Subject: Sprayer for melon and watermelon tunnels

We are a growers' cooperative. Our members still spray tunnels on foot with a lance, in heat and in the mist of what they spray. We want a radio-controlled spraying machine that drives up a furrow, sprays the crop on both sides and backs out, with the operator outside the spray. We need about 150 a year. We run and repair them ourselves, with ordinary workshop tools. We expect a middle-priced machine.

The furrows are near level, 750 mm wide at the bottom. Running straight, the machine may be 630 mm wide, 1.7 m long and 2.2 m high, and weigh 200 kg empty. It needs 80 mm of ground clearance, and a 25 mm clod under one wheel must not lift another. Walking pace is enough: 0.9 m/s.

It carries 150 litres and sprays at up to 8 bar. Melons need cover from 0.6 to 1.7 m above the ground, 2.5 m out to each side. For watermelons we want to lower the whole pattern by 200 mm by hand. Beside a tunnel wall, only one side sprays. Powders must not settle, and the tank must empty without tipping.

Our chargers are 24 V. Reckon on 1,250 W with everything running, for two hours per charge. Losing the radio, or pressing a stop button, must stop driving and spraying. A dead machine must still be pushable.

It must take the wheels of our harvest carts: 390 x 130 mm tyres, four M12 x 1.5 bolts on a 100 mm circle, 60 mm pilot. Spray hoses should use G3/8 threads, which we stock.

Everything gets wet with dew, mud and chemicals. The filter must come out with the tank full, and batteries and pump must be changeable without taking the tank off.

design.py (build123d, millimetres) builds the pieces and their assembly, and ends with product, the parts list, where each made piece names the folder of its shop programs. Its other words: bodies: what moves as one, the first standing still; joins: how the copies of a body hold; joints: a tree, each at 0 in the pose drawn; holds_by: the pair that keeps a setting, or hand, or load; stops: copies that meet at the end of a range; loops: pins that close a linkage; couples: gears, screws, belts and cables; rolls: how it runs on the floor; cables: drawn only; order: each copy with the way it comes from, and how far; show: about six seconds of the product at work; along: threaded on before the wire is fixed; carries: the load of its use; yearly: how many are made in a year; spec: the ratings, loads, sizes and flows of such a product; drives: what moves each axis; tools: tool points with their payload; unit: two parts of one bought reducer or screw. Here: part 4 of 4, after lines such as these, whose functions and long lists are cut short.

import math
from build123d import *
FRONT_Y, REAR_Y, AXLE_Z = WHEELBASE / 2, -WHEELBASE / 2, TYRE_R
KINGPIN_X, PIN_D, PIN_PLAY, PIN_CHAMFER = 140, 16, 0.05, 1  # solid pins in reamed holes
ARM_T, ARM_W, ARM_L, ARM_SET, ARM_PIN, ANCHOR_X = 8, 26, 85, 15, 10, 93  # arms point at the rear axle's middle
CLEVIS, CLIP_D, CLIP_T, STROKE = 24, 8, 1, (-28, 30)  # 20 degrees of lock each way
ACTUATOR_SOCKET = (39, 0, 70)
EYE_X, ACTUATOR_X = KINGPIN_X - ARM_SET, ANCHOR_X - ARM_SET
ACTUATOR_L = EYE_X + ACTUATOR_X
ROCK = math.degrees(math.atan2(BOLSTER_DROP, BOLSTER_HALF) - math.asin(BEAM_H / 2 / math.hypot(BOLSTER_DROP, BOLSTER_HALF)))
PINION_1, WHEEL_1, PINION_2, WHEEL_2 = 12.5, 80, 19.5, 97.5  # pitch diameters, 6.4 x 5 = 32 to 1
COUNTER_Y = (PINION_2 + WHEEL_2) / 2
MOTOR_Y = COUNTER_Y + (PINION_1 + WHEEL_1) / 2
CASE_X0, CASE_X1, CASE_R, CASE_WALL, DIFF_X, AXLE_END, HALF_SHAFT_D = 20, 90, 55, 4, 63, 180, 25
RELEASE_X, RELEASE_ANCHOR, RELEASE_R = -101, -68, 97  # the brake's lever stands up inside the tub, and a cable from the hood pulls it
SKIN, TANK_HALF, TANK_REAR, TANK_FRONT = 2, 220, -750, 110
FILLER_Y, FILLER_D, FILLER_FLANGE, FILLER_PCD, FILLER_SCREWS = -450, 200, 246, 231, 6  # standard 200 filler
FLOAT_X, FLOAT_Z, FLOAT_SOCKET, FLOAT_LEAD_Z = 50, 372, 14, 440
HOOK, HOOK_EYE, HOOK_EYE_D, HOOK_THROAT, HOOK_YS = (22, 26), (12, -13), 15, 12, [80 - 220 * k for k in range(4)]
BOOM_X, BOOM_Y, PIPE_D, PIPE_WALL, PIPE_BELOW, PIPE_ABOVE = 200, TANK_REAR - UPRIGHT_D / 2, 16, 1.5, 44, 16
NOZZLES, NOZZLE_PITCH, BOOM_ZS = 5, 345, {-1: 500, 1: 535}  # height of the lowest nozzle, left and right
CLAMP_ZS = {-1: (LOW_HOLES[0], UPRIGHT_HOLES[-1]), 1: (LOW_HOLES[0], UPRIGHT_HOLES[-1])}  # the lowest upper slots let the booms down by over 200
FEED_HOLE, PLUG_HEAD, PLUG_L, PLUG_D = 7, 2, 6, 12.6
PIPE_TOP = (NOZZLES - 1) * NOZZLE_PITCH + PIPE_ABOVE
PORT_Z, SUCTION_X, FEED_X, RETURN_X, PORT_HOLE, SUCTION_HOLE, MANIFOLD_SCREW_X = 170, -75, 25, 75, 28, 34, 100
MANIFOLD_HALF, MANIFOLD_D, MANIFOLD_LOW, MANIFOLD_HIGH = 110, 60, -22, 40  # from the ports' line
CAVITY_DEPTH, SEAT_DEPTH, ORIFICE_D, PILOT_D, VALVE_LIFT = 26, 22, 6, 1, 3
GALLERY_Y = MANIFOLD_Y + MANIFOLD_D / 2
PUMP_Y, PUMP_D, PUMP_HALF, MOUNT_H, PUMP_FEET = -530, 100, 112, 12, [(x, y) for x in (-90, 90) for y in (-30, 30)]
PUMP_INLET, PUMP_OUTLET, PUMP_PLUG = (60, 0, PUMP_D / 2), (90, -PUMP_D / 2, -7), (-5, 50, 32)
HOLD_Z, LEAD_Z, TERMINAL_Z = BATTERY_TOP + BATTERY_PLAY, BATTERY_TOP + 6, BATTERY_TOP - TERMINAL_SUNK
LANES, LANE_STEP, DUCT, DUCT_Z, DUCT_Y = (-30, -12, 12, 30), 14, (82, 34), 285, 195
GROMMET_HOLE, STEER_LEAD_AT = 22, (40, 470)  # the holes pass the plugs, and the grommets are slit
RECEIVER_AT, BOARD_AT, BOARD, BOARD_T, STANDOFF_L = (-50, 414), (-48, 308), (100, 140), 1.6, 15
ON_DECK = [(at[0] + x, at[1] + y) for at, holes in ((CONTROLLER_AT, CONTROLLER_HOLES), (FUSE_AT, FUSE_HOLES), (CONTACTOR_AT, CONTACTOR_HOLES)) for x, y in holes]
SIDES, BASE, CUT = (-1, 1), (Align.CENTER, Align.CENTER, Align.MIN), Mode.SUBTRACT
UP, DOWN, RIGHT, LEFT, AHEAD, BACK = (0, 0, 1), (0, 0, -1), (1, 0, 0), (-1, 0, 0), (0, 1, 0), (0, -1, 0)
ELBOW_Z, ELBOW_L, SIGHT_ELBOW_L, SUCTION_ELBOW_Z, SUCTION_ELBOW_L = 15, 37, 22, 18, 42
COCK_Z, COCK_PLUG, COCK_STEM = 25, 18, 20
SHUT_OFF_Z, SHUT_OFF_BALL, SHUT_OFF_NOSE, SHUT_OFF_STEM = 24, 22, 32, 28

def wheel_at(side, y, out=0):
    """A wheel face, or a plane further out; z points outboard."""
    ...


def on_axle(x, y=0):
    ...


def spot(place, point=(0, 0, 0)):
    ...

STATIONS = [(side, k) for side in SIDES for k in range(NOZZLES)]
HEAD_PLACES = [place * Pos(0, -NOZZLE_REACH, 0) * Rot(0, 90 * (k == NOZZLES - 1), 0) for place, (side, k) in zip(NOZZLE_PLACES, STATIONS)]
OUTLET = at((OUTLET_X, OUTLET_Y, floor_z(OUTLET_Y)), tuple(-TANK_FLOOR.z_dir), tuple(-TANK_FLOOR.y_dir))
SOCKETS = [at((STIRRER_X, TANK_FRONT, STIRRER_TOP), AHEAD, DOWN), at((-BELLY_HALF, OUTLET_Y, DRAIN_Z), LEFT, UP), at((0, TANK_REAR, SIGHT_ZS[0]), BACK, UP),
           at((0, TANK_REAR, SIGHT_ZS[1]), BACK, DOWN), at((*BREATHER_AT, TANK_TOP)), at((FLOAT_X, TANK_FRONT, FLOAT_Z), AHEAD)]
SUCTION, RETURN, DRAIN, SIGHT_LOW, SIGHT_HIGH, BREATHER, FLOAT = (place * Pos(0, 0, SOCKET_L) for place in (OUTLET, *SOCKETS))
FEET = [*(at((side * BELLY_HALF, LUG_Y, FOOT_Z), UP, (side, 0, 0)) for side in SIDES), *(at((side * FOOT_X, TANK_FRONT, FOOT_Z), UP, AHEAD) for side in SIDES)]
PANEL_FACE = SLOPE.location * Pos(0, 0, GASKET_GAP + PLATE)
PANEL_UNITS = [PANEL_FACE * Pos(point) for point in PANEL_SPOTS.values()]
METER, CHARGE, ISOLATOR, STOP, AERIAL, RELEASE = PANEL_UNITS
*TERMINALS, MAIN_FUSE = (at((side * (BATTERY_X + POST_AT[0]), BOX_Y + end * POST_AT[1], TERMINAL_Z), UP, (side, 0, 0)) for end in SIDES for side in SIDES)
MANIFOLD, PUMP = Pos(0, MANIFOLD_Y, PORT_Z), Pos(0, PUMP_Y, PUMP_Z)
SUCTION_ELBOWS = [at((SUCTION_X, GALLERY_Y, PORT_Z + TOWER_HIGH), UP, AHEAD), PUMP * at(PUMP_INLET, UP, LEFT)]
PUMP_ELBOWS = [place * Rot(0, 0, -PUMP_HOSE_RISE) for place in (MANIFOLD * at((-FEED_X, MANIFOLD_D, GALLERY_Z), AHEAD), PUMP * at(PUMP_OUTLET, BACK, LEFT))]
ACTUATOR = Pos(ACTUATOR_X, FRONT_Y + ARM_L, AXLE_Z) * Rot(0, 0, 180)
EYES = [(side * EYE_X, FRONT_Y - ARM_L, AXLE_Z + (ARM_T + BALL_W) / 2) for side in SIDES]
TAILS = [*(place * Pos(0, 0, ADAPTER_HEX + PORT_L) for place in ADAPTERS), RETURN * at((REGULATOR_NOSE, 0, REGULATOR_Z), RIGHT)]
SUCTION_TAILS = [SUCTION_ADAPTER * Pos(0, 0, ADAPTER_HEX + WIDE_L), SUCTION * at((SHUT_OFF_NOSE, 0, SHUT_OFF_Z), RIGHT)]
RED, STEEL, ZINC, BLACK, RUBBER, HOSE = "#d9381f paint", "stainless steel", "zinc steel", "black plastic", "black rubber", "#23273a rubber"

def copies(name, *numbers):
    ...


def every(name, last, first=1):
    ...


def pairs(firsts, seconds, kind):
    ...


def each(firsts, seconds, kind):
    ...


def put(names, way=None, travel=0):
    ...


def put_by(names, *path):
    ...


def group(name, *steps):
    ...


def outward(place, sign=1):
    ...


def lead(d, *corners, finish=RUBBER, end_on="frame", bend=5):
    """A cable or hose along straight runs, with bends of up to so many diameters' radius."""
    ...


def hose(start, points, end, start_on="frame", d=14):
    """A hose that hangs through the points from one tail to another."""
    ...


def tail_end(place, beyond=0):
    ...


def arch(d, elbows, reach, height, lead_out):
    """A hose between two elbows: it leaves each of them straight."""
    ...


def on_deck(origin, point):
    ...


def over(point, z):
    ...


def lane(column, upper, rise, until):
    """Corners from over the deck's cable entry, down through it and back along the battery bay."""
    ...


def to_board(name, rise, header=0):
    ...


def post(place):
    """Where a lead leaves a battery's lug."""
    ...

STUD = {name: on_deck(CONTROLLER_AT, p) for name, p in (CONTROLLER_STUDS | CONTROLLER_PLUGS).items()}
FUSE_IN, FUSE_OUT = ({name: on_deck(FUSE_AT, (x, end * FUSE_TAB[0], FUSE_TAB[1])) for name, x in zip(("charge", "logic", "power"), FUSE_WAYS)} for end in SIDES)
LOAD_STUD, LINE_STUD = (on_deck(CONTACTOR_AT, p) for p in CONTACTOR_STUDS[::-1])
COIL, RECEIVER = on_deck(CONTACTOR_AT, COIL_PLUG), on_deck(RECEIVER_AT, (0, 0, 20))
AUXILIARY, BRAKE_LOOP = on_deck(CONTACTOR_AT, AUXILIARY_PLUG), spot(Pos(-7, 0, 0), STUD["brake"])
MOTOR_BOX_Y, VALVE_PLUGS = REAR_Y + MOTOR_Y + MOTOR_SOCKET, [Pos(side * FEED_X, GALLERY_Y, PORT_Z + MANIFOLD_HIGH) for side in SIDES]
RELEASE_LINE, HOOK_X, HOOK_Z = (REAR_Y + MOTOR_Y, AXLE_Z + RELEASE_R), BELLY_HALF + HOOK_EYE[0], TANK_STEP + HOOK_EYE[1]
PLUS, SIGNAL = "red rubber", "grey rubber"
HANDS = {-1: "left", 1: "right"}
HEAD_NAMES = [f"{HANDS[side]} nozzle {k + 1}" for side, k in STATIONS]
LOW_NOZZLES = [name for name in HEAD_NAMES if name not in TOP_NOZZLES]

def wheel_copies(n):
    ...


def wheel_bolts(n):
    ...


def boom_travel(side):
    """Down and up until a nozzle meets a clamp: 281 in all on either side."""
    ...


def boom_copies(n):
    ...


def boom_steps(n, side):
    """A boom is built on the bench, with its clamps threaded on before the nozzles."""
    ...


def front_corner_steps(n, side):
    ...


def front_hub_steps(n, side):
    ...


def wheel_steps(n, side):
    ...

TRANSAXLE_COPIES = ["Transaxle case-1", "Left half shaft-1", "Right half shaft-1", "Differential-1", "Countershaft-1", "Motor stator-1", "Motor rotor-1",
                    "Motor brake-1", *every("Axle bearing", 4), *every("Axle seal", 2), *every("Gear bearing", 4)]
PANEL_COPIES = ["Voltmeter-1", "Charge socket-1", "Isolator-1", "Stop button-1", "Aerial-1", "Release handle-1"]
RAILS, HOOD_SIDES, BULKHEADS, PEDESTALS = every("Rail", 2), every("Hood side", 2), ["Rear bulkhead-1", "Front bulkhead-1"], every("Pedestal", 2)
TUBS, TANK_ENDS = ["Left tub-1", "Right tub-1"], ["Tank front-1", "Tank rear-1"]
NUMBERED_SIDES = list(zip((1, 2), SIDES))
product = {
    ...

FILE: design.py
    "bodies": {
        "frame": ["Rail-1"],
        "beam": ["Axle beam-1", "Pivot sleeve-1", *every("Fork plate", 4), "Steering arm-4", "Bush-5", "Bush-6", *every("Kingpin", 2), *every("Keeper", 2),
                 *every("Keeper screw", 2), "Pivot shim-3"],
        **{f"{HANDS[side]} knuckle": [f"Knuckle-{n}", f"Steering arm-{n}", *["Steering arm-3"] * (side < 0), *copies("Bush", 2 * n - 1, 2 * n), *copies("Bearing inner ring", 2 * n - 1, 2 * n),
                                      *(f"{name}-{n}" for name in ("Pivot shim", "Bearing spacer", "Axle washer", "Axle nut", "Rod end ball", "Eye bolt", "Eye nut"))] for n, side in NUMBERED_SIDES},
        "tie rod": ["Tie rod-1", *every("Rod end", 2), *every("Jam nut", 2)],
        "actuator": ["Actuator case-1", "Clevis pin-1", "Clip-1"],
        "actuator rod": ["Actuator rod-1", "Clevis pin-2", "Clip-2"],
        **{f"{HANDS[side]} front wheel": [f"Front hub-{n}", *copies("Bearing outer ring", 2 * n - 1, 2 * n), *wheel_copies(n), *wheel_bolts(n)] for n, side in NUMBERED_SIDES},
        **{f"{HANDS[side]} rear wheel": [f"{HANDS[side].title()} half shaft-1", f"Rear hub-{n}", *copies("Key", 2 * n - 1, 2 * n), f"Axle washer-{n + 2}", f"Axle nut-{n + 2}",
                                         *wheel_copies(n + 2), *wheel_bolts(n + 2)] for n, side in NUMBERED_SIDES},
        "differential": ["Differential-1"], "countershaft": ["Countershaft-1"], "rotor": ["Motor rotor-1"],
        **{f"{HANDS[side]} plunger": [f"Valve plunger-{n}"] for n, side in NUMBERED_SIDES},
        "drain lever": ["Drain lever-1"], "suction lever": ["Suction lever-1"],
        **{f"{HANDS[side]} boom": boom_copies(n) for n, side in NUMBERED_SIDES},
        **{name: [f"Nozzle head-{n}", *copies("Nozzle tip", 2 * n - 1, 2 * n)] for n, name in enumerate(HEAD_NAMES, 1)},
    },
    # Screws that have no lock nut or lock washer go in with medium thread locker; wheel bolts, wing screws, the covers' screws and those in plastics stay dry.
    # The tank's feet are elastic mounts: their lock nuts are run down until the pads give a tenth; the pads are drawn free
    "joins": [
        # chassis, MIG
        *pairs(RAILS, [*every("Cross member", 4), *PEDESTALS, "Battery tray-1", "Hood nose-1"], "weld"),
        *each(every("Bolster", 2), RAILS, "weld"), *pairs(PEDESTALS, [*every("Bolster", 2), "Deck-1"], "weld"), *pairs(BULKHEADS, ["Battery tray-1"], "weld"),
        [*TUBS, "weld"], *pairs(TUBS, ["Tail panel-1", "Rear bulkhead-1"], "weld"), *each(TUBS, RAILS, "weld"), *each(TUBS, every("Saddle", 2), "weld"),
        *each(TUBS, every("Axle gusset", 2), "weld"),
        *pairs(HOOD_SIDES, ["Front bulkhead-1", "Hood back-1", "Hood nose-1", "Deck-1", "Hatch frame-1"], "weld"),
        *pairs(["Deck-1"], ["Hood back-1", "Hood nose-1"], "weld"), *pairs(["Hatch frame-1"], ["Hood back-1", "Hood nose-1"], "weld"),
        *pairs(every("Liner", 2), ["Front bulkhead-1", "Pedestal-1", "Deck-1"], "weld"), *each(every("Liner", 2), RAILS, "weld"),
        *each(every("Saddle nut", 4), copies("Saddle", 1, 1, 2, 2), "weld"), *pairs(every("Battery post", 2), ["Battery tray-1"], "weld"),
        # front axle, MIG
        *pairs(["Axle beam-1"], ["Pivot sleeve-1", *every("Fork plate", 4), "Steering arm-4"], "weld"),
        *each(every("Steering arm", 3), copies("Knuckle", 1, 2, 1), "weld"),
        # tank, TIG
        *pairs(["Tank shell-1", "Tank belly-1"], [*TANK_ENDS, "Baffle-1"], "weld"), ["Tank shell-1", "Tank belly-1", "weld"],
        *each(every("Tank socket", 6), ["Tank front-1", "Tank belly-1"] + ["Tank rear-1"] * 2 + ["Tank shell-1", "Tank front-1"], "weld"),
        *pairs(["Outlet socket-1", *every("Hose hook", len(HOOK_YS))], ["Tank belly-1"], "weld"), *pairs(["Stirrer pipe-1"], ["Tank socket-1", "Tank rear-1"], "weld"),
        *each(every("Tank foot", 4), ["Tank belly-1"] * 2 + ["Tank front-1"] * 2, "weld"), *pairs(every("Blind nut", FILLER_SCREWS), ["Tank shell-1"], "weld"),
        *pairs(every("Upright", 2), ["Tank rear-1"], "weld"), *each(every("Boom plug", 2), every("Boom pipe", 2), "weld"),
        *each(every("Boom union", 2), every("Boom pipe", 2), "solder"),  # silver brazed by torch, after the pipe is welded and passivated
        *each(every("Bush", 6), copies("Knuckle", 1, 1, 2, 2) + ["Pivot sleeve-1"] * 2, "press"),
        *each(every("Bearing outer ring", 4), copies("Front hub", 1, 1, 2, 2), "press"),
        *each(every("Rail cap", 2), RAILS, "press"), *each(every("Upright cap", 2), every("Upright", 2), "press"),
        *pairs(every("Standoff", 6), ["Deck-1"], "press"),
        *pairs(every("Deck nut", len(ON_DECK)), ["Deck-1"], "press"), *pairs(every("Door stud", 4), ["Battery tray-1"], "press"),
        *pairs(every("Lid nut", 2), ["Front bulkhead-1"], "press"), *pairs(every("Nose nut", 4), ["Hood nose-1"], "press"), *pairs(every("Cover nut", 2), ["Right tub-1"], "press"),
        *each(every("Cable entry", 3) + every("Grommet", 2), [*BULKHEADS, "Deck-1", "Deck-1", "Hood back-1"], "snap"),
        *each(every("Clip", 2), every("Clevis pin", 2), "snap"),
        *each(every("Lid seal", 2), every("Battery lid", 2), "glue"), ["Receiver-1", "Deck-1", "glue"],  # the receiver sits on foam tape
        *each(every("Battery guide", 4), [name for name in BULKHEADS for _ in SIDES], "glue"), *each(every("Battery pad", 2), every("Battery door", 2), "glue"),
        *each(every("Cradle strip", 3), ["Tail panel-1", *BULKHEADS], "glue"),
    ],
    "joints": [
        *({"name": f"{HANDS[side]} rear wheel", "type": "hinge", "on": "frame", "moves": f"{HANDS[side]} rear wheel", "at": spot(wheel_at(side, REAR_Y)), "axis": LEFT} for side in SIDES),
        *({"name": name, "type": "hinge", "on": "frame", "moves": body, "at": spot(on_axle(x, y)), "axis": LEFT}
          for name, body, x, y in (("travel", "differential", DIFF_X, 0), ("countershaft", "countershaft", CASE_X0, COUNTER_Y), ("rotor", "rotor", 0, MOTOR_Y))),
        {"name": "axle rock", "type": "hinge", "on": "frame", "moves": "beam", "at": [0, FRONT_Y, AXLE_Z], "axis": AHEAD, "range": [-ROCK, ROCK], "holds_by": "load"},
        {"name": "actuator swing", "type": "hinge", "on": "beam", "moves": "actuator", "at": spot(ACTUATOR), "axis": UP},
        {"name": "steering", "type": "slide", "on": "actuator", "moves": "actuator rod", "at": spot(ACTUATOR, (ACTUATOR_L / 2, 0, 0)), "axis": LEFT, "range": STROKE},
        *({"name": f"{HANDS[side]} kingpin", "type": "hinge", "on": "beam", "moves": f"{HANDS[side]} knuckle", "at": [side * KINGPIN_X, FRONT_Y, AXLE_Z], "axis": UP} for side in SIDES),
        {"name": "tie rod", "type": "hinge", "on": "left knuckle", "moves": "tie rod", "at": EYES[0], "axis": UP},
        *({"name": f"{HANDS[side]} front wheel", "type": "hinge", "on": f"{HANDS[side]} knuckle", "moves": f"{HANDS[side]} front wheel", "at": spot(wheel_at(side, FRONT_Y)), "axis": LEFT} for side in SIDES),
        *({"name": f"{HANDS[side]} valve", "type": "slide", "on": "frame", "moves": f"{HANDS[side]} plunger", "at": [side * FEED_X, GALLERY_Y, PORT_Z + MANIFOLD_HIGH], "axis": UP,
           "range": [0, VALVE_LIFT]} for side in SIDES),
        {"name": "drain", "type": "hinge", "on": "frame", "moves": "drain lever", "at": spot(DRAIN, (0, 0, COCK_Z)), "axis": BACK, "range": [0, 90], "holds_by": ["Drain cock-1", "Drain lever-1"]},
        {"name": "suction", "type": "hinge", "on": "frame", "moves": "suction lever", "at": spot(SUCTION, (0, 0, SHUT_OFF_Z)), "axis": outward(SUCTION), "range": [0, 90],
         "holds_by": ["Suction cock-1", "Suction lever-1"]},
        # with its wing screws slack a pipe also turns in its clamps, which aims the nozzles fore and aft
        *({"name": f"{HANDS[side]} boom height", "type": "slide", "on": "frame", "moves": f"{HANDS[side]} boom", "at": [side * BOOM_X, BOOM_Y, CLAMP_ZS[side][1]], "axis": UP,
           "range": boom_travel(side), "holds_by": [f"Wing screw-{2 * n}", f"Boom pipe-{n}"]} for n, side in NUMBERED_SIDES),
        *({"name": name, "type": "hinge", "on": f"{HANDS[side]} boom", "moves": name, "at": spot(place), "axis": (0, side, 0), "holds_by": [f"Nozzle body-{n}", f"Nozzle head-{n}"]}
          for n, (name, place, (side, k)) in enumerate(zip(HEAD_NAMES, HEAD_PLACES, STATIONS), 1)),
    ],
    "loops": [{"between": ["actuator rod", "left knuckle"], "at": [-EYE_X, FRONT_Y + ARM_L, AXLE_Z], "axis": UP},
              {"between": ["tie rod", "right knuckle"], "at": EYES[1], "axis": UP}],
    "stops": [
        *({"joint": "axle rock", "at": side * ROCK, "between": ["Axle beam-1", f"Bolster-{n}"]} for n, side in NUMBERED_SIDES),
        *({"joint": name.lower(), "at": angle, "between": [f"{name} lever-1", f"{name} cock-1"]} for name in ("Drain", "Suction") for angle in (0, 90)),
        *({"joint": f"{HANDS[side]} boom height", "at": travel, "between": [f"Nozzle body-{NOZZLES * (n - 1) + station}", f"Boom clamp-{2 * n - low}"]}
          for n, side in NUMBERED_SIDES for travel, station, low in zip(boom_travel(side), (3, 1), (0, 1))),
    ],
    "couples": [  # as when running straight; in a turn the differential lets the half shafts differ
        *({"follows": f"{hand} rear wheel", "drive": "travel", "ratio": 1, "between": [f"{hand.title()} half shaft-1", "Differential-1"], "unit": True} for hand in HANDS.values()),
        {"follows": "countershaft", "drive": "travel", "ratio": -WHEEL_2 / PINION_2, "between": ["Countershaft-1", "Differential-1"], "unit": True},
        {"follows": "rotor", "drive": "countershaft", "ratio": -WHEEL_1 / PINION_1, "between": ["Motor rotor-1", "Countershaft-1"], "unit": True},
    ],
    "drives": [  # 4.8 N m x 32 x 0.88 = 135 N m at 42 A, shared by the differential; the controller's limit of 55 A keeps the front wheels down
        {"joint": "travel", "by": ["Motor stator-1", "Motor rotor-1"], "rated": 135, "peak": 175, "speed": 300, "brake": True},
        {"joint": "steering", "by": ["Actuator case-1", "Actuator rod-1"], "rated": 1500, "peak": 1800, "speed": 18, "brake": True},
        *({"joint": f"{HANDS[side]} valve", "by": [f"Valve coil-{n}", f"Valve plunger-{n}"], "rated": 6, "peak": 8, "speed": 60} for n, side in NUMBERED_SIDES),  # the pilot hole takes 0.8 N at 10 bar
    ],
    "rolls": {"along": AHEAD, "driven_by": "left rear wheel",
              "wheels": [["left front wheel", "Tyre-1"], ["right front wheel", "Tyre-2"], ["left rear wheel", "Tyre-3"], ["right rear wheel", "Tyre-4"]]},
    "tools": [{"on": "Tank belly-1", "at": [0, (TANK_FRONT + TANK_REAR) / 2, 560], "payload_kg": 150}],
    "carries": [{"on": ["Tank belly-1"], "newtons": 1500}],  # 150 litres, which press evenly on floor, ledges and walls
    # Rails: 25.6 V, 100 Ah from the two batteries, through the 80 A fuse on the positive terminal and the isolator (10 mm2);
    #   ahead of the isolator, the charge socket through a 15 A fuse; behind it, the board's logic supply through a 3 A fuse;
    #   switched 24 V behind the contactor: motor controller (10 mm2), and the board's power input through a 30 A fuse (4 mm2);
    #   5 V, 1 A from the board's converter: microcontroller, receiver, steering potentiometer. The chassis carries no current.
    # Travel motor, 42 A rated and 55 A peak: controller M1, M2, two 10 mm2 leads. Brake and Hall sensor: controller's brake plug, one 5-core lead.
    # Pump, 17 A: board, 25 A fuse, low-side switch, 2 x 2.5 mm2. Valves, 0.5 A each: board, 3 A fuse, two low-side switches, 4 x 0.75 mm2 to the left coil, two cores on to the right.
    # Steering actuator, 3.5 A peak, and its potentiometer: board, 5 A fuse, two half bridges and an analogue input, one 5-core lead. Float switch: board, digital input.
    # Stop button: in series with the contactor's coil, which the board also drops when the radio is lost; that cuts every drive and sets the brake.
    # Brake coil, 0.8 A, with a varistor across it: in series with the contactor's auxiliary contact (2 x 0.75 mm2 from the brake plug), so that a coasting
    #   motor can't hold it off, and with the NC contact at its release lever, so that the controller won't drive while the brake is off by hand.
    # No two of the board's plugs are alike, and each lead unplugs at its unit too. A lead of several cores is drawn as one cable, without its plugs
    # Liquid: ten tips take 9 L/min at 5 bar and 11.4 at 8; the other 9 or 4.6, and all that the pump gives while the booms are shut, stir the tank.
    "cables": [
        # hoses: the booms' feeds with their slack loops, suction, the pump's two, the line to the regulator, and the sight tube
        hose(TAILS[3], [(-146, -792, 333), (-66, -825, 357), (-14, -831, 426), (-52, -822, 529), (-148, -817, 591), (-233, -812, 585), (-285, -824, 517), (-267, -835, 448),
                        (-215, -860, 369), (-118, -895, 261), (-30, -837, 209), (-27, -766, 170)], TAILS[0], "left boom"),
        hose(TAILS[4], [(146, -792, 372), (84, -792, 428), (107, -800, 546), (75, -853, 623), (14, -911, 572), (76, -892, 434), (76, -872, 259), (34, -804, 169)], TAILS[1], "right boom"),
        hose(SUCTION_TAILS[1], [(-102, -865, 245), (-90, -887, 198), (-74, -856, 157)], SUCTION_TAILS[0], d=17),
        lead(17, spot(SUCTION_ELBOWS[0], (SUCTION_ELBOW_L, 0, SUCTION_ELBOW_Z)), spot(SUCTION_ELBOWS[0], (PUMP_Y - GALLERY_Y, 0, SUCTION_ELBOW_Z)),
             spot(SUCTION_ELBOWS[1], (SUCTION_ELBOW_L, 0, SUCTION_ELBOW_Z)), finish=HOSE),
        arch(14, PUMP_ELBOWS, ELBOW_L, ELBOW_Z, 34),
        lead(14, tail_end(TAILS[2]), tail_end(TAILS[2], 30), (108, -868, 145), (118, -868, 275), (HOOK_X, -706, 282), (HOOK_X, -706, HOOK_Z), (HOOK_X, 143, HOOK_Z), (HOOK_X, 143, 505),
             tail_end(TAILS[5], 35), tail_end(TAILS[5]), finish=HOSE, bend=3.6),
        lead(8, spot(SIGHT_LOW, (SIGHT_ELBOW_L, 0, ELBOW_Z)), spot(SIGHT_HIGH, (SIGHT_ELBOW_L, 0, ELBOW_Z)), finish="clear"),
        # batteries, fuse, isolator, contactor, controller, motor
        lead(8, post(TERMINALS[0]), post(TERMINALS[1]), finish=PLUS),
        lead(8, spot(ISOLATOR, (4, 0, -44)), (55, 405, 470), (80, 260, 534), *lane(3, True, 534, 90), (LANES[3], 30, LEAD_Z), (95, 30, LEAD_Z), (140, 70, LEAD_Z), post(MAIN_FUSE), finish=PLUS),
        lead(8, STUD["B-"], (35, 235, 470), *lane(0, True, 470, 90), (LANES[0], 30, LEAD_Z), (-95, 30, LEAD_Z), (-140, 70, LEAD_Z), post(TERMINALS[2])),
        lead(8, spot(ISOLATOR, (-4, 0, -44)), (20, 400, 482), (-108, 255, 460), LINE_STUD, finish=PLUS),
        lead(8, LOAD_STUD, (0, 235, 478), (70, 250, 478), STUD["B+"], finish=PLUS),
        lead(8, STUD["M1"], *lane(0, False, STUD["M1"][2], MOTOR_BOX_Y), finish=PLUS),
        lead(8, STUD["M2"], *lane(1, False, STUD["M2"][2] + 6, MOTOR_BOX_Y)),
        lead(6, STUD["brake"], over(STUD["brake"], 486), *lane(2, False, 486, MOTOR_BOX_Y), finish=SIGNAL),
        lead(4, BRAKE_LOOP, over(BRAKE_LOOP, 528), over(AUXILIARY, 528), AUXILIARY, finish=SIGNAL),
        # the brake's release: a Bowden cable from the handle to the anchor on the motor, and its wire on to the lever
        lead(6, spot(RELEASE, (0, 0, -50)), spot(RELEASE, (0, 0, -75)), (8, 330, 460), (8, 260, 541), *lane(1, True, 541, RELEASE_LINE[0]), (RELEASE_ANCHOR, *RELEASE_LINE), bend=9),
        lead(2, (RELEASE_ANCHOR - 4, *RELEASE_LINE), (RELEASE_X + 4, *RELEASE_LINE), finish=STEEL),
        # board to pump, valves, steering and float switch
        lead(8, *to_board("pump", 494), *lane(3, False, 494, -370), spot(PUMP * Pos(PUMP_PLUG), (0, 40, 0)), spot(PUMP, PUMP_PLUG)),
        lead(7, *to_board("valves", 504), *lane(2, True, 504, -430), (-FEED_X, -490, 291), (-FEED_X, -568, 291), spot(VALVE_PLUGS[0], (0, 58, 33)), spot(VALVE_PLUGS[0], (0, 30, 33))),
        lead(5, spot(VALVE_PLUGS[0], (0, 23, 44)), *(spot(place, (0, 23, 72)) for place in VALVE_PLUGS), spot(VALVE_PLUGS[1], (0, 23, 44))),
        lead(6, *to_board("steering", 468, 9), (*STEER_LEAD_AT, 462), (*STEER_LEAD_AT, 360), (-15, 460, 322), spot(ACTUATOR * Pos(ACTUATOR_SOCKET), (0, 0, 30)), spot(ACTUATOR, ACTUATOR_SOCKET), end_on="actuator"),
        lead(4, *to_board("float", 536), (FLOAT_X, 175, 536), (FLOAT_X, 175, FLOAT_LEAD_Z), (FLOAT_X, 128, FLOAT_LEAD_Z), (FLOAT_X, 128, 410), (FLOAT_X, 151, 398),
             (FLOAT_X, 151, FLOAT_Z), spot(FLOAT, (0, 0, FLOAT_SOCKET)), finish=SIGNAL),
        # inside the hood
        lead(5, LOAD_STUD, over(LOAD_STUD, 518), over(FUSE_IN["power"], 518), FUSE_IN["power"], finish=PLUS),
        lead(5, *to_board("power", 520), over(FUSE_OUT["power"], 520), FUSE_OUT["power"], finish=PLUS),
        lead(5, spot(Pos(4, 0, 0), to_board("power", 0)[0]), spot(Pos(4, 0, 0), to_board("power", 460)[1]), over(STUD["B-"], 506), STUD["B-"]),
        lead(3, LINE_STUD, over(LINE_STUD, 494), over(FUSE_IN["logic"], 494), FUSE_IN["logic"], finish=PLUS),
        lead(3, *to_board("supply", 518), over(FUSE_OUT["logic"], 518), FUSE_OUT["logic"], finish=PLUS),
        lead(4, *to_board("coil", 505), over(COIL, 505), COIL, finish=SIGNAL),
        lead(4, *to_board("stop", 526), spot(STOP, (0, 0, -62)), spot(STOP, (0, 0, -40)), finish=SIGNAL),
        lead(4, *to_board("controller", 480), over(STUD["command"], 480), STUD["command"], finish=SIGNAL),
        *(lead(2, *(spot(Pos(dx, 0, 0), p) for p in (*to_board("receiver", 452), over(RECEIVER, 452), RECEIVER)), finish=colour)
          for dx, colour in ((-2.5, RUBBER), (0, PLUS), (2.5, SIGNAL))),
        lead(3, *to_board("meter", 478), spot(METER, (0, 0, -60)), spot(METER, (0, 0, -26)), finish=SIGNAL),
        lead(3, spot(AERIAL, (0, 0, -18)), spot(AERIAL, (0, 0, -45)), on_deck(RECEIVER_AT, (0, 38, 36)), on_deck(RECEIVER_AT, (0, 38, 10)), on_deck(RECEIVER_AT, (0, 18, 10))),
        lead(5, spot(ISOLATOR, (4, 5, -44)), (85, 375, 501), over(FUSE_IN["charge"], 501), FUSE_IN["charge"], finish=PLUS),
        lead(5, spot(CHARGE, (0, 0, -26)), spot(CHARGE, (0, 0, -55)), (-20, 340, 514), over(FUSE_OUT["charge"], 514), FUSE_OUT["charge"], finish=PLUS),
        lead(5, spot(CHARGE, (5, 0, -26)), spot(CHARGE, (5, 0, -48)), (-10, 350, 504), (60, 310, 500), STUD["B-"]),
    ],
    "order": [
        group("left saddle", put("Saddle-1"), put(copies("Saddle nut", 1, 2), DOWN, 40)),
        group("right saddle", put("Saddle-2"), put(copies("Saddle nut", 3, 4), DOWN, 40)),
        group("front bulkhead", put("Front bulkhead-1"), put(every("Lid nut", 2), BACK, 20)),
        group("right tub", put("Right tub-1"), put(every("Cover nut", 2), LEFT, 260)),
        group("nose", put("Hood nose-1"), put(every("Nose nut", 4), outward(PANEL_FACE, -1), 150)),
        group("deck", put("Deck-1"), put(every("Deck nut", len(ON_DECK)), DOWN, 20), put(every("Standoff", 6), DOWN, 30)),
        group("battery box", put("Battery tray-1"), put(every("Door stud", 4), UP, 30), put(every("Battery post", 2), UP, 20), put("Rear bulkhead-1", BACK, 20), put("@front bulkhead", AHEAD, 20)),
        group("tub", put("Left tub-1"), put("@right tub", RIGHT, 20), put("Tail panel-1", BACK, 20), put("@left saddle", UP, 230), put("@right saddle", UP, 230),
              put(every("Axle gusset", 2), DOWN, 20)),
        put("Rail-1"), put(every("Cross member", 4), RIGHT, 30), put("Rail-2", RIGHT, 30), put(every("Bolster", 2), UP, 30), put(PEDESTALS, UP, 60),
        put("@battery box", UP, 300), put("@tub", UP, 300), put(every("Liner", 2), UP, 300), put("@deck", UP, 30), put("Hood back-1", UP, 100), put("Hatch frame-1", UP, 30),
        put("@nose", AHEAD, 120), put("Hood side-1", LEFT, 130), put("Hood side-2", RIGHT, 130), put(every("Rail cap", 2), BACK, 200),
        # front axle
        group("beam", put("Axle beam-1"), put("Pivot sleeve-1", AHEAD, 50), put(copies("Fork plate", 1, 2), DOWN, 20), put(copies("Fork plate", 3, 4), UP, 20),
              put("Steering arm-4", AHEAD, 30), put("Bush-5", BACK, 30), put("Bush-6", AHEAD, 110)),
        put_by("@beam", (0, 0, 10), (420, 0, 0)), put_by("Pivot shim-3", (0, 0, 30), (200, 0, 0)), put("Pivot pin-1", AHEAD, 190),
        put_by("Keeper-3", (0, 0, 10), (200, 0, 0)), put("Keeper screw-3", AHEAD, 100),
        put(["Actuator case-1", "Actuator rod-1"], LEFT, 360), *(step for n, side in NUMBERED_SIDES for step in front_corner_steps(n, side)),
        group("tie rod", put("Tie rod-1"), *(step for n, side in NUMBERED_SIDES for step in (put(f"Jam nut-{n}", (side, 0, 0), 20), put([f"Rod end-{n}", f"Rod end ball-{n}"], (side, 0, 0), 40)))),
        put_by("@tie rod", (0, -20, 0), (400, 0, 0)), *(put_by(f"Eye bolt-{n}", (0, 0, 45), (side * 140, 0, 0)) for n, side in NUMBERED_SIDES), put(every("Eye nut", 2), DOWN, 110),
        put_by("Clevis pin-1", (0, 0, 40), (200, 0, 0)), put_by("Clevis pin-2", (0, 0, 40), (-140, 0, 0)), put("Clip-1", RIGHT, 200), put("Clip-2", LEFT, 140),
        # manifold, pump and transaxle
        *(group(f"{HANDS[side]} valve", put([f"Valve coil-{n}", f"Valve plunger-{n}"]), put(f"Valve O-ring-{n}", DOWN, 10)) for n, side in NUMBERED_SIDES),
        group("valve block", put("Manifold-1"), *(put(f"@{HANDS[side]} valve", UP, 80) for side in SIDES), put("Port plug-1", UP, 90), put("Port plug-2", RIGHT, 30),
              put("Hose elbow-1", AHEAD, 30), put("Suction elbow-1", UP, 30)),
        put("@valve block", UP, 240), put(every("Manifold screw", 2), BACK, 30), put(every("Port adapter", 3), BACK, 30), put("Suction adapter-1", BACK, 30), put("Strainer-1", DOWN, 160),

        put(TRANSAXLE_COPIES, UP, 260), put(every("Lock washer", 4), UP, 200), put(every("Mount bolt", 4), UP, 200),
        put_by("Pump-1", (0, 0, 22), (260, 0, 0)), put(every("Pump bolt", 4), DOWN, 60),  # the pump goes in the way it is changed
        put_by("Hose elbow-2", (0, -11, 0), (0, 0, 200)), put("Suction elbow-2", UP, 130), put(copies("Shoulder screw", 5, 6), RIGHT, 100),
        put_by("Service cover-1", (0, -20, 0), (100, 0, 0)), put(every("Cover screw", 2), RIGHT, 100),
        # electrics
        put_by("Cable entry-1", (0, 12, 0), (0, 0, 120)), put_by("Cable entry-2", (0, -12, 0), (0, 0, 120)), put("Cable entry-3", UP, 170),
        put_by("Grommet-1", (0, 0, 12), (0, -80, 0), (0, 0, 160)), put_by("Grommet-2", (0, -12, 0), (0, 0, 140)),
        put_by("Receiver-1", (0, 0, 14), (0, -40, 0), (0, 0, 160)),
        put(["Motor controller-1", "Fuse block-1", "Contactor-1"], UP, 170), put(every("Deck screw", len(ON_DECK)), UP, 170),
        put("Control board-1", UP, 160), put(every("Board screw", 6), UP, 160),
        group("panel", put("Control panel-1"), put(PANEL_COPIES, outward(PANEL_FACE), 120), put(every("Panel nut", len(PANEL_UNITS)), outward(PANEL_FACE, -1), 120)),
        *(put(names, outward(PANEL_FACE), 140) for names in ("Panel gasket-1", every("Gasket spacer", 12, 9), "@panel", every("Panel screw", 4))),
        put("Hatch gasket-1", UP, 20), put(every("Gasket spacer", 8), UP, 20), put("Hatch-1", UP, 20), put(every("Hatch screw", 8), UP, 20),
        *(put_by(copies("Battery guide", 2 * k + 1, 2 * k + 2), (0, -end * 10, 0), (0, 0, 170)) for k, end in enumerate(SIDES)), put("Hold-down-1", UP, 60), put(every("Battery bolt", 2), UP, 60),
        put(copies("Shoulder screw", 1, 2), BACK, 40), put(copies("Shoulder screw", 3, 4), AHEAD, 40),
        put("Battery-1", LEFT, 240), put("Battery-2", RIGHT, 240), put([*every("Terminal lug", 3), "Main fuse-1"], UP, 300),  # the batteries slide in the way they are changed
        # tank
        group("shell", put("Tank shell-1"), put(every("Blind nut", FILLER_SCREWS), DOWN, 20)),
        group("tank", put("Tank belly-1"), put("Tank front-1", AHEAD, 20), put("Tank rear-1", BACK, 20), put("Outlet socket-1", outward(OUTLET), 30),
              put("Tank socket-1", AHEAD, 30), put("Stirrer pipe-1", UP, 480), put("Baffle-1", UP, 420), put("@shell", UP, 420),
              *(put(f"Tank socket-{n}", outward(place), 30) for n, place in enumerate(SOCKETS[1:], 2)), put(every("Hose hook", len(HOOK_YS)), RIGHT, 120),
              *(put(f"Tank foot-{n}", Plane(place).x_dir, 120) for n, place in enumerate(FEET, 1)), put(every("Upright", 2), BACK, 30),
              put(["Suction cock-1", "Suction lever-1"], outward(SUCTION), 30), put("Regulator-1", AHEAD, 60), put("Gauge-1", UP, 130),
              put(every("Sight elbow", 2), BACK, 60), put(["Drain cock-1", "Drain lever-1"], LEFT, 120),
              put("Breather-1", UP, 30), put("Float switch-1", AHEAD, 100), put("Filler gasket-1", UP, 20), put(every("Gasket spacer", 18, 13), UP, 20),
              put("Filler ring-1", UP, 20), put(every("Filler screw", FILLER_SCREWS), UP, 40), put("Filler basket-1", UP, 170), put("Filler lid-1", UP, 30)),
        put(every("Cradle strip", 3), UP, 80), put(every("Foot pad", 4), UP, 230), put("@tank", UP, 360),
        *(put(copies("Foot shim", n, n + 2), (side, 0, 0), 180) for n, side in NUMBERED_SIDES), put(every("Mount washer", 4), DOWN, 270), put(every("Foot bolt", 4), DOWN, 290),
        *(put_by(names, (0, 0, 21), (side * 180, 0, 0)) for n, side in NUMBERED_SIDES for names in (copies("Mount washer", n + 4, n + 6), copies("Foot nut", n, n + 2))),
        # wheels and booms
        *(step for n, side in NUMBERED_SIDES for step in [*front_hub_steps(n, side), *wheel_steps(n, side)]),
        put(copies("Key", 1, 3), DOWN, 110), *(put_by(f"Key-{2 * n}", (0, 0, 10), (side * 100, 0, 0)) for n, side in NUMBERED_SIDES),
        *(step for n, side in NUMBERED_SIDES for step in [put(f"Rear hub-{n}", (side, 0, 0), 90), *wheel_steps(n + 2, side)]),
        put(every("Upright cap", 2), UP, 20),
        *(step for n, side in NUMBERED_SIDES for step in [*boom_steps(n, side), put_by(copies("Clamp washer", 2 * n - 1, 2 * n), (-side * 30, 0, 0), (0, -80, 0)),
                                                          put_by(copies("Clamp nut", 2 * n - 1, 2 * n), (-side * 30, 0, 0), (0, -80, 0))]),
        # the hoses go on last, made up, by their swivel nuts
        *(put([f"Hose tail-{n}", f"Swivel nut-{n}"], outward(place), 30) for n, place in enumerate(TAILS, 1)),
        *(put([f"Suction tail-{n}", f"Suction nut-{n}"], outward(place), 30) for n, place in enumerate(SUCTION_TAILS, 1)),
        *(step for n, side in NUMBERED_SIDES for step in [group(f"{HANDS[side]} door", put(f"Battery door-{n}"), put(f"Battery pad-{n}", (-side, 0, 0), 80)),
                                                          group(f"{HANDS[side]} lid", put(f"Battery lid-{n}"), put(f"Lid seal-{n}", (-side, 0, 0), 20)),
                                                          put_by(f"@{HANDS[side]} door", (0, 0, -15), (side * 120, 0, 0)), put(f"@{HANDS[side]} lid", (side, 0, 0), 180)]),
        put(every("Door nut", 4), DOWN, 60), put(every("Lid screw", 2), AHEAD, 40),
    ],
    "show": [
        {"move": {**dict.fromkeys(LOW_NOZZLES, 90), "left boom height": 35}, "seconds": 1},
        {"move": {"left valve": VALVE_LIFT, "right valve": VALVE_LIFT}, "seconds": 0.3},
        {"move": {"travel": 270}, "seconds": 1.8},
        {"move": {"steering": STROKE[1]}, "seconds": 0.8},
        {"move": {"steering": STROKE[0]}, "seconds": 1},
        {"move": {"steering": 0, "left valve": 0, "right valve": 0}, "seconds": 0.6},
        {"move": {"travel": 0}, "seconds": 1.5},
    ],
    "spec": {
        "size": [None, None, BOOM_ZS[1] + PIPE_TOP + PLUG_HEAD],
        "grams": 180000,
        "volts": 24, "watts": 1250, "run_hours": 2,  # travel 800, pump 400, the rest 50; the batteries hold 2560 Wh
        "mates": [["Front hub-1", "PCD 100"], ["Rear hub-1", "PCD 100"], ["Manifold-1", "G3/8"]],
        "loads": [{"in": "Manifold-1", "bar": 8}, {"in": "Boom pipe-1", "bar": 8}],
        "flows": [
            {"of": "water", "bar": 0, "in": spot(SUCTION, (0, 0, -10)), "out": tail_end(SUCTION_TAILS[1], -2), "open": {"suction": 0}, "shut": {"suction": 90}, "bore": 10},
            {"of": "water", "bar": 0, "in": tail_end(SUCTION_TAILS[0], -2), "out": spot(SUCTION_ELBOWS[0], (SUCTION_ELBOW_L - 2, 0, SUCTION_ELBOW_Z)), "bore": 3},
            *({"of": "water", "bar": 8, "in": spot(PUMP_ELBOWS[0], (ELBOW_L - 2, 0, ELBOW_Z)), "out": tail_end(TAILS[n - 1], -2),
               "open": {f"{HANDS[side]} valve": VALVE_LIFT}, "shut": {f"{HANDS[side]} valve": 0}, "bore": 2.5} for n, side in NUMBERED_SIDES),
            {"of": "water", "bar": 8, "in": spot(PUMP_ELBOWS[0], (ELBOW_L - 2, 0, ELBOW_Z)), "out": tail_end(TAILS[2], -2), "bore": 3},
            {"of": "water", "bar": 0, "in": spot(DRAIN, (0, 0, -8)), "out": spot(DRAIN, (0, 0, 78)), "open": {"drain": 90}, "shut": {"drain": 0}, "bore": 8},
        ],
    },
}
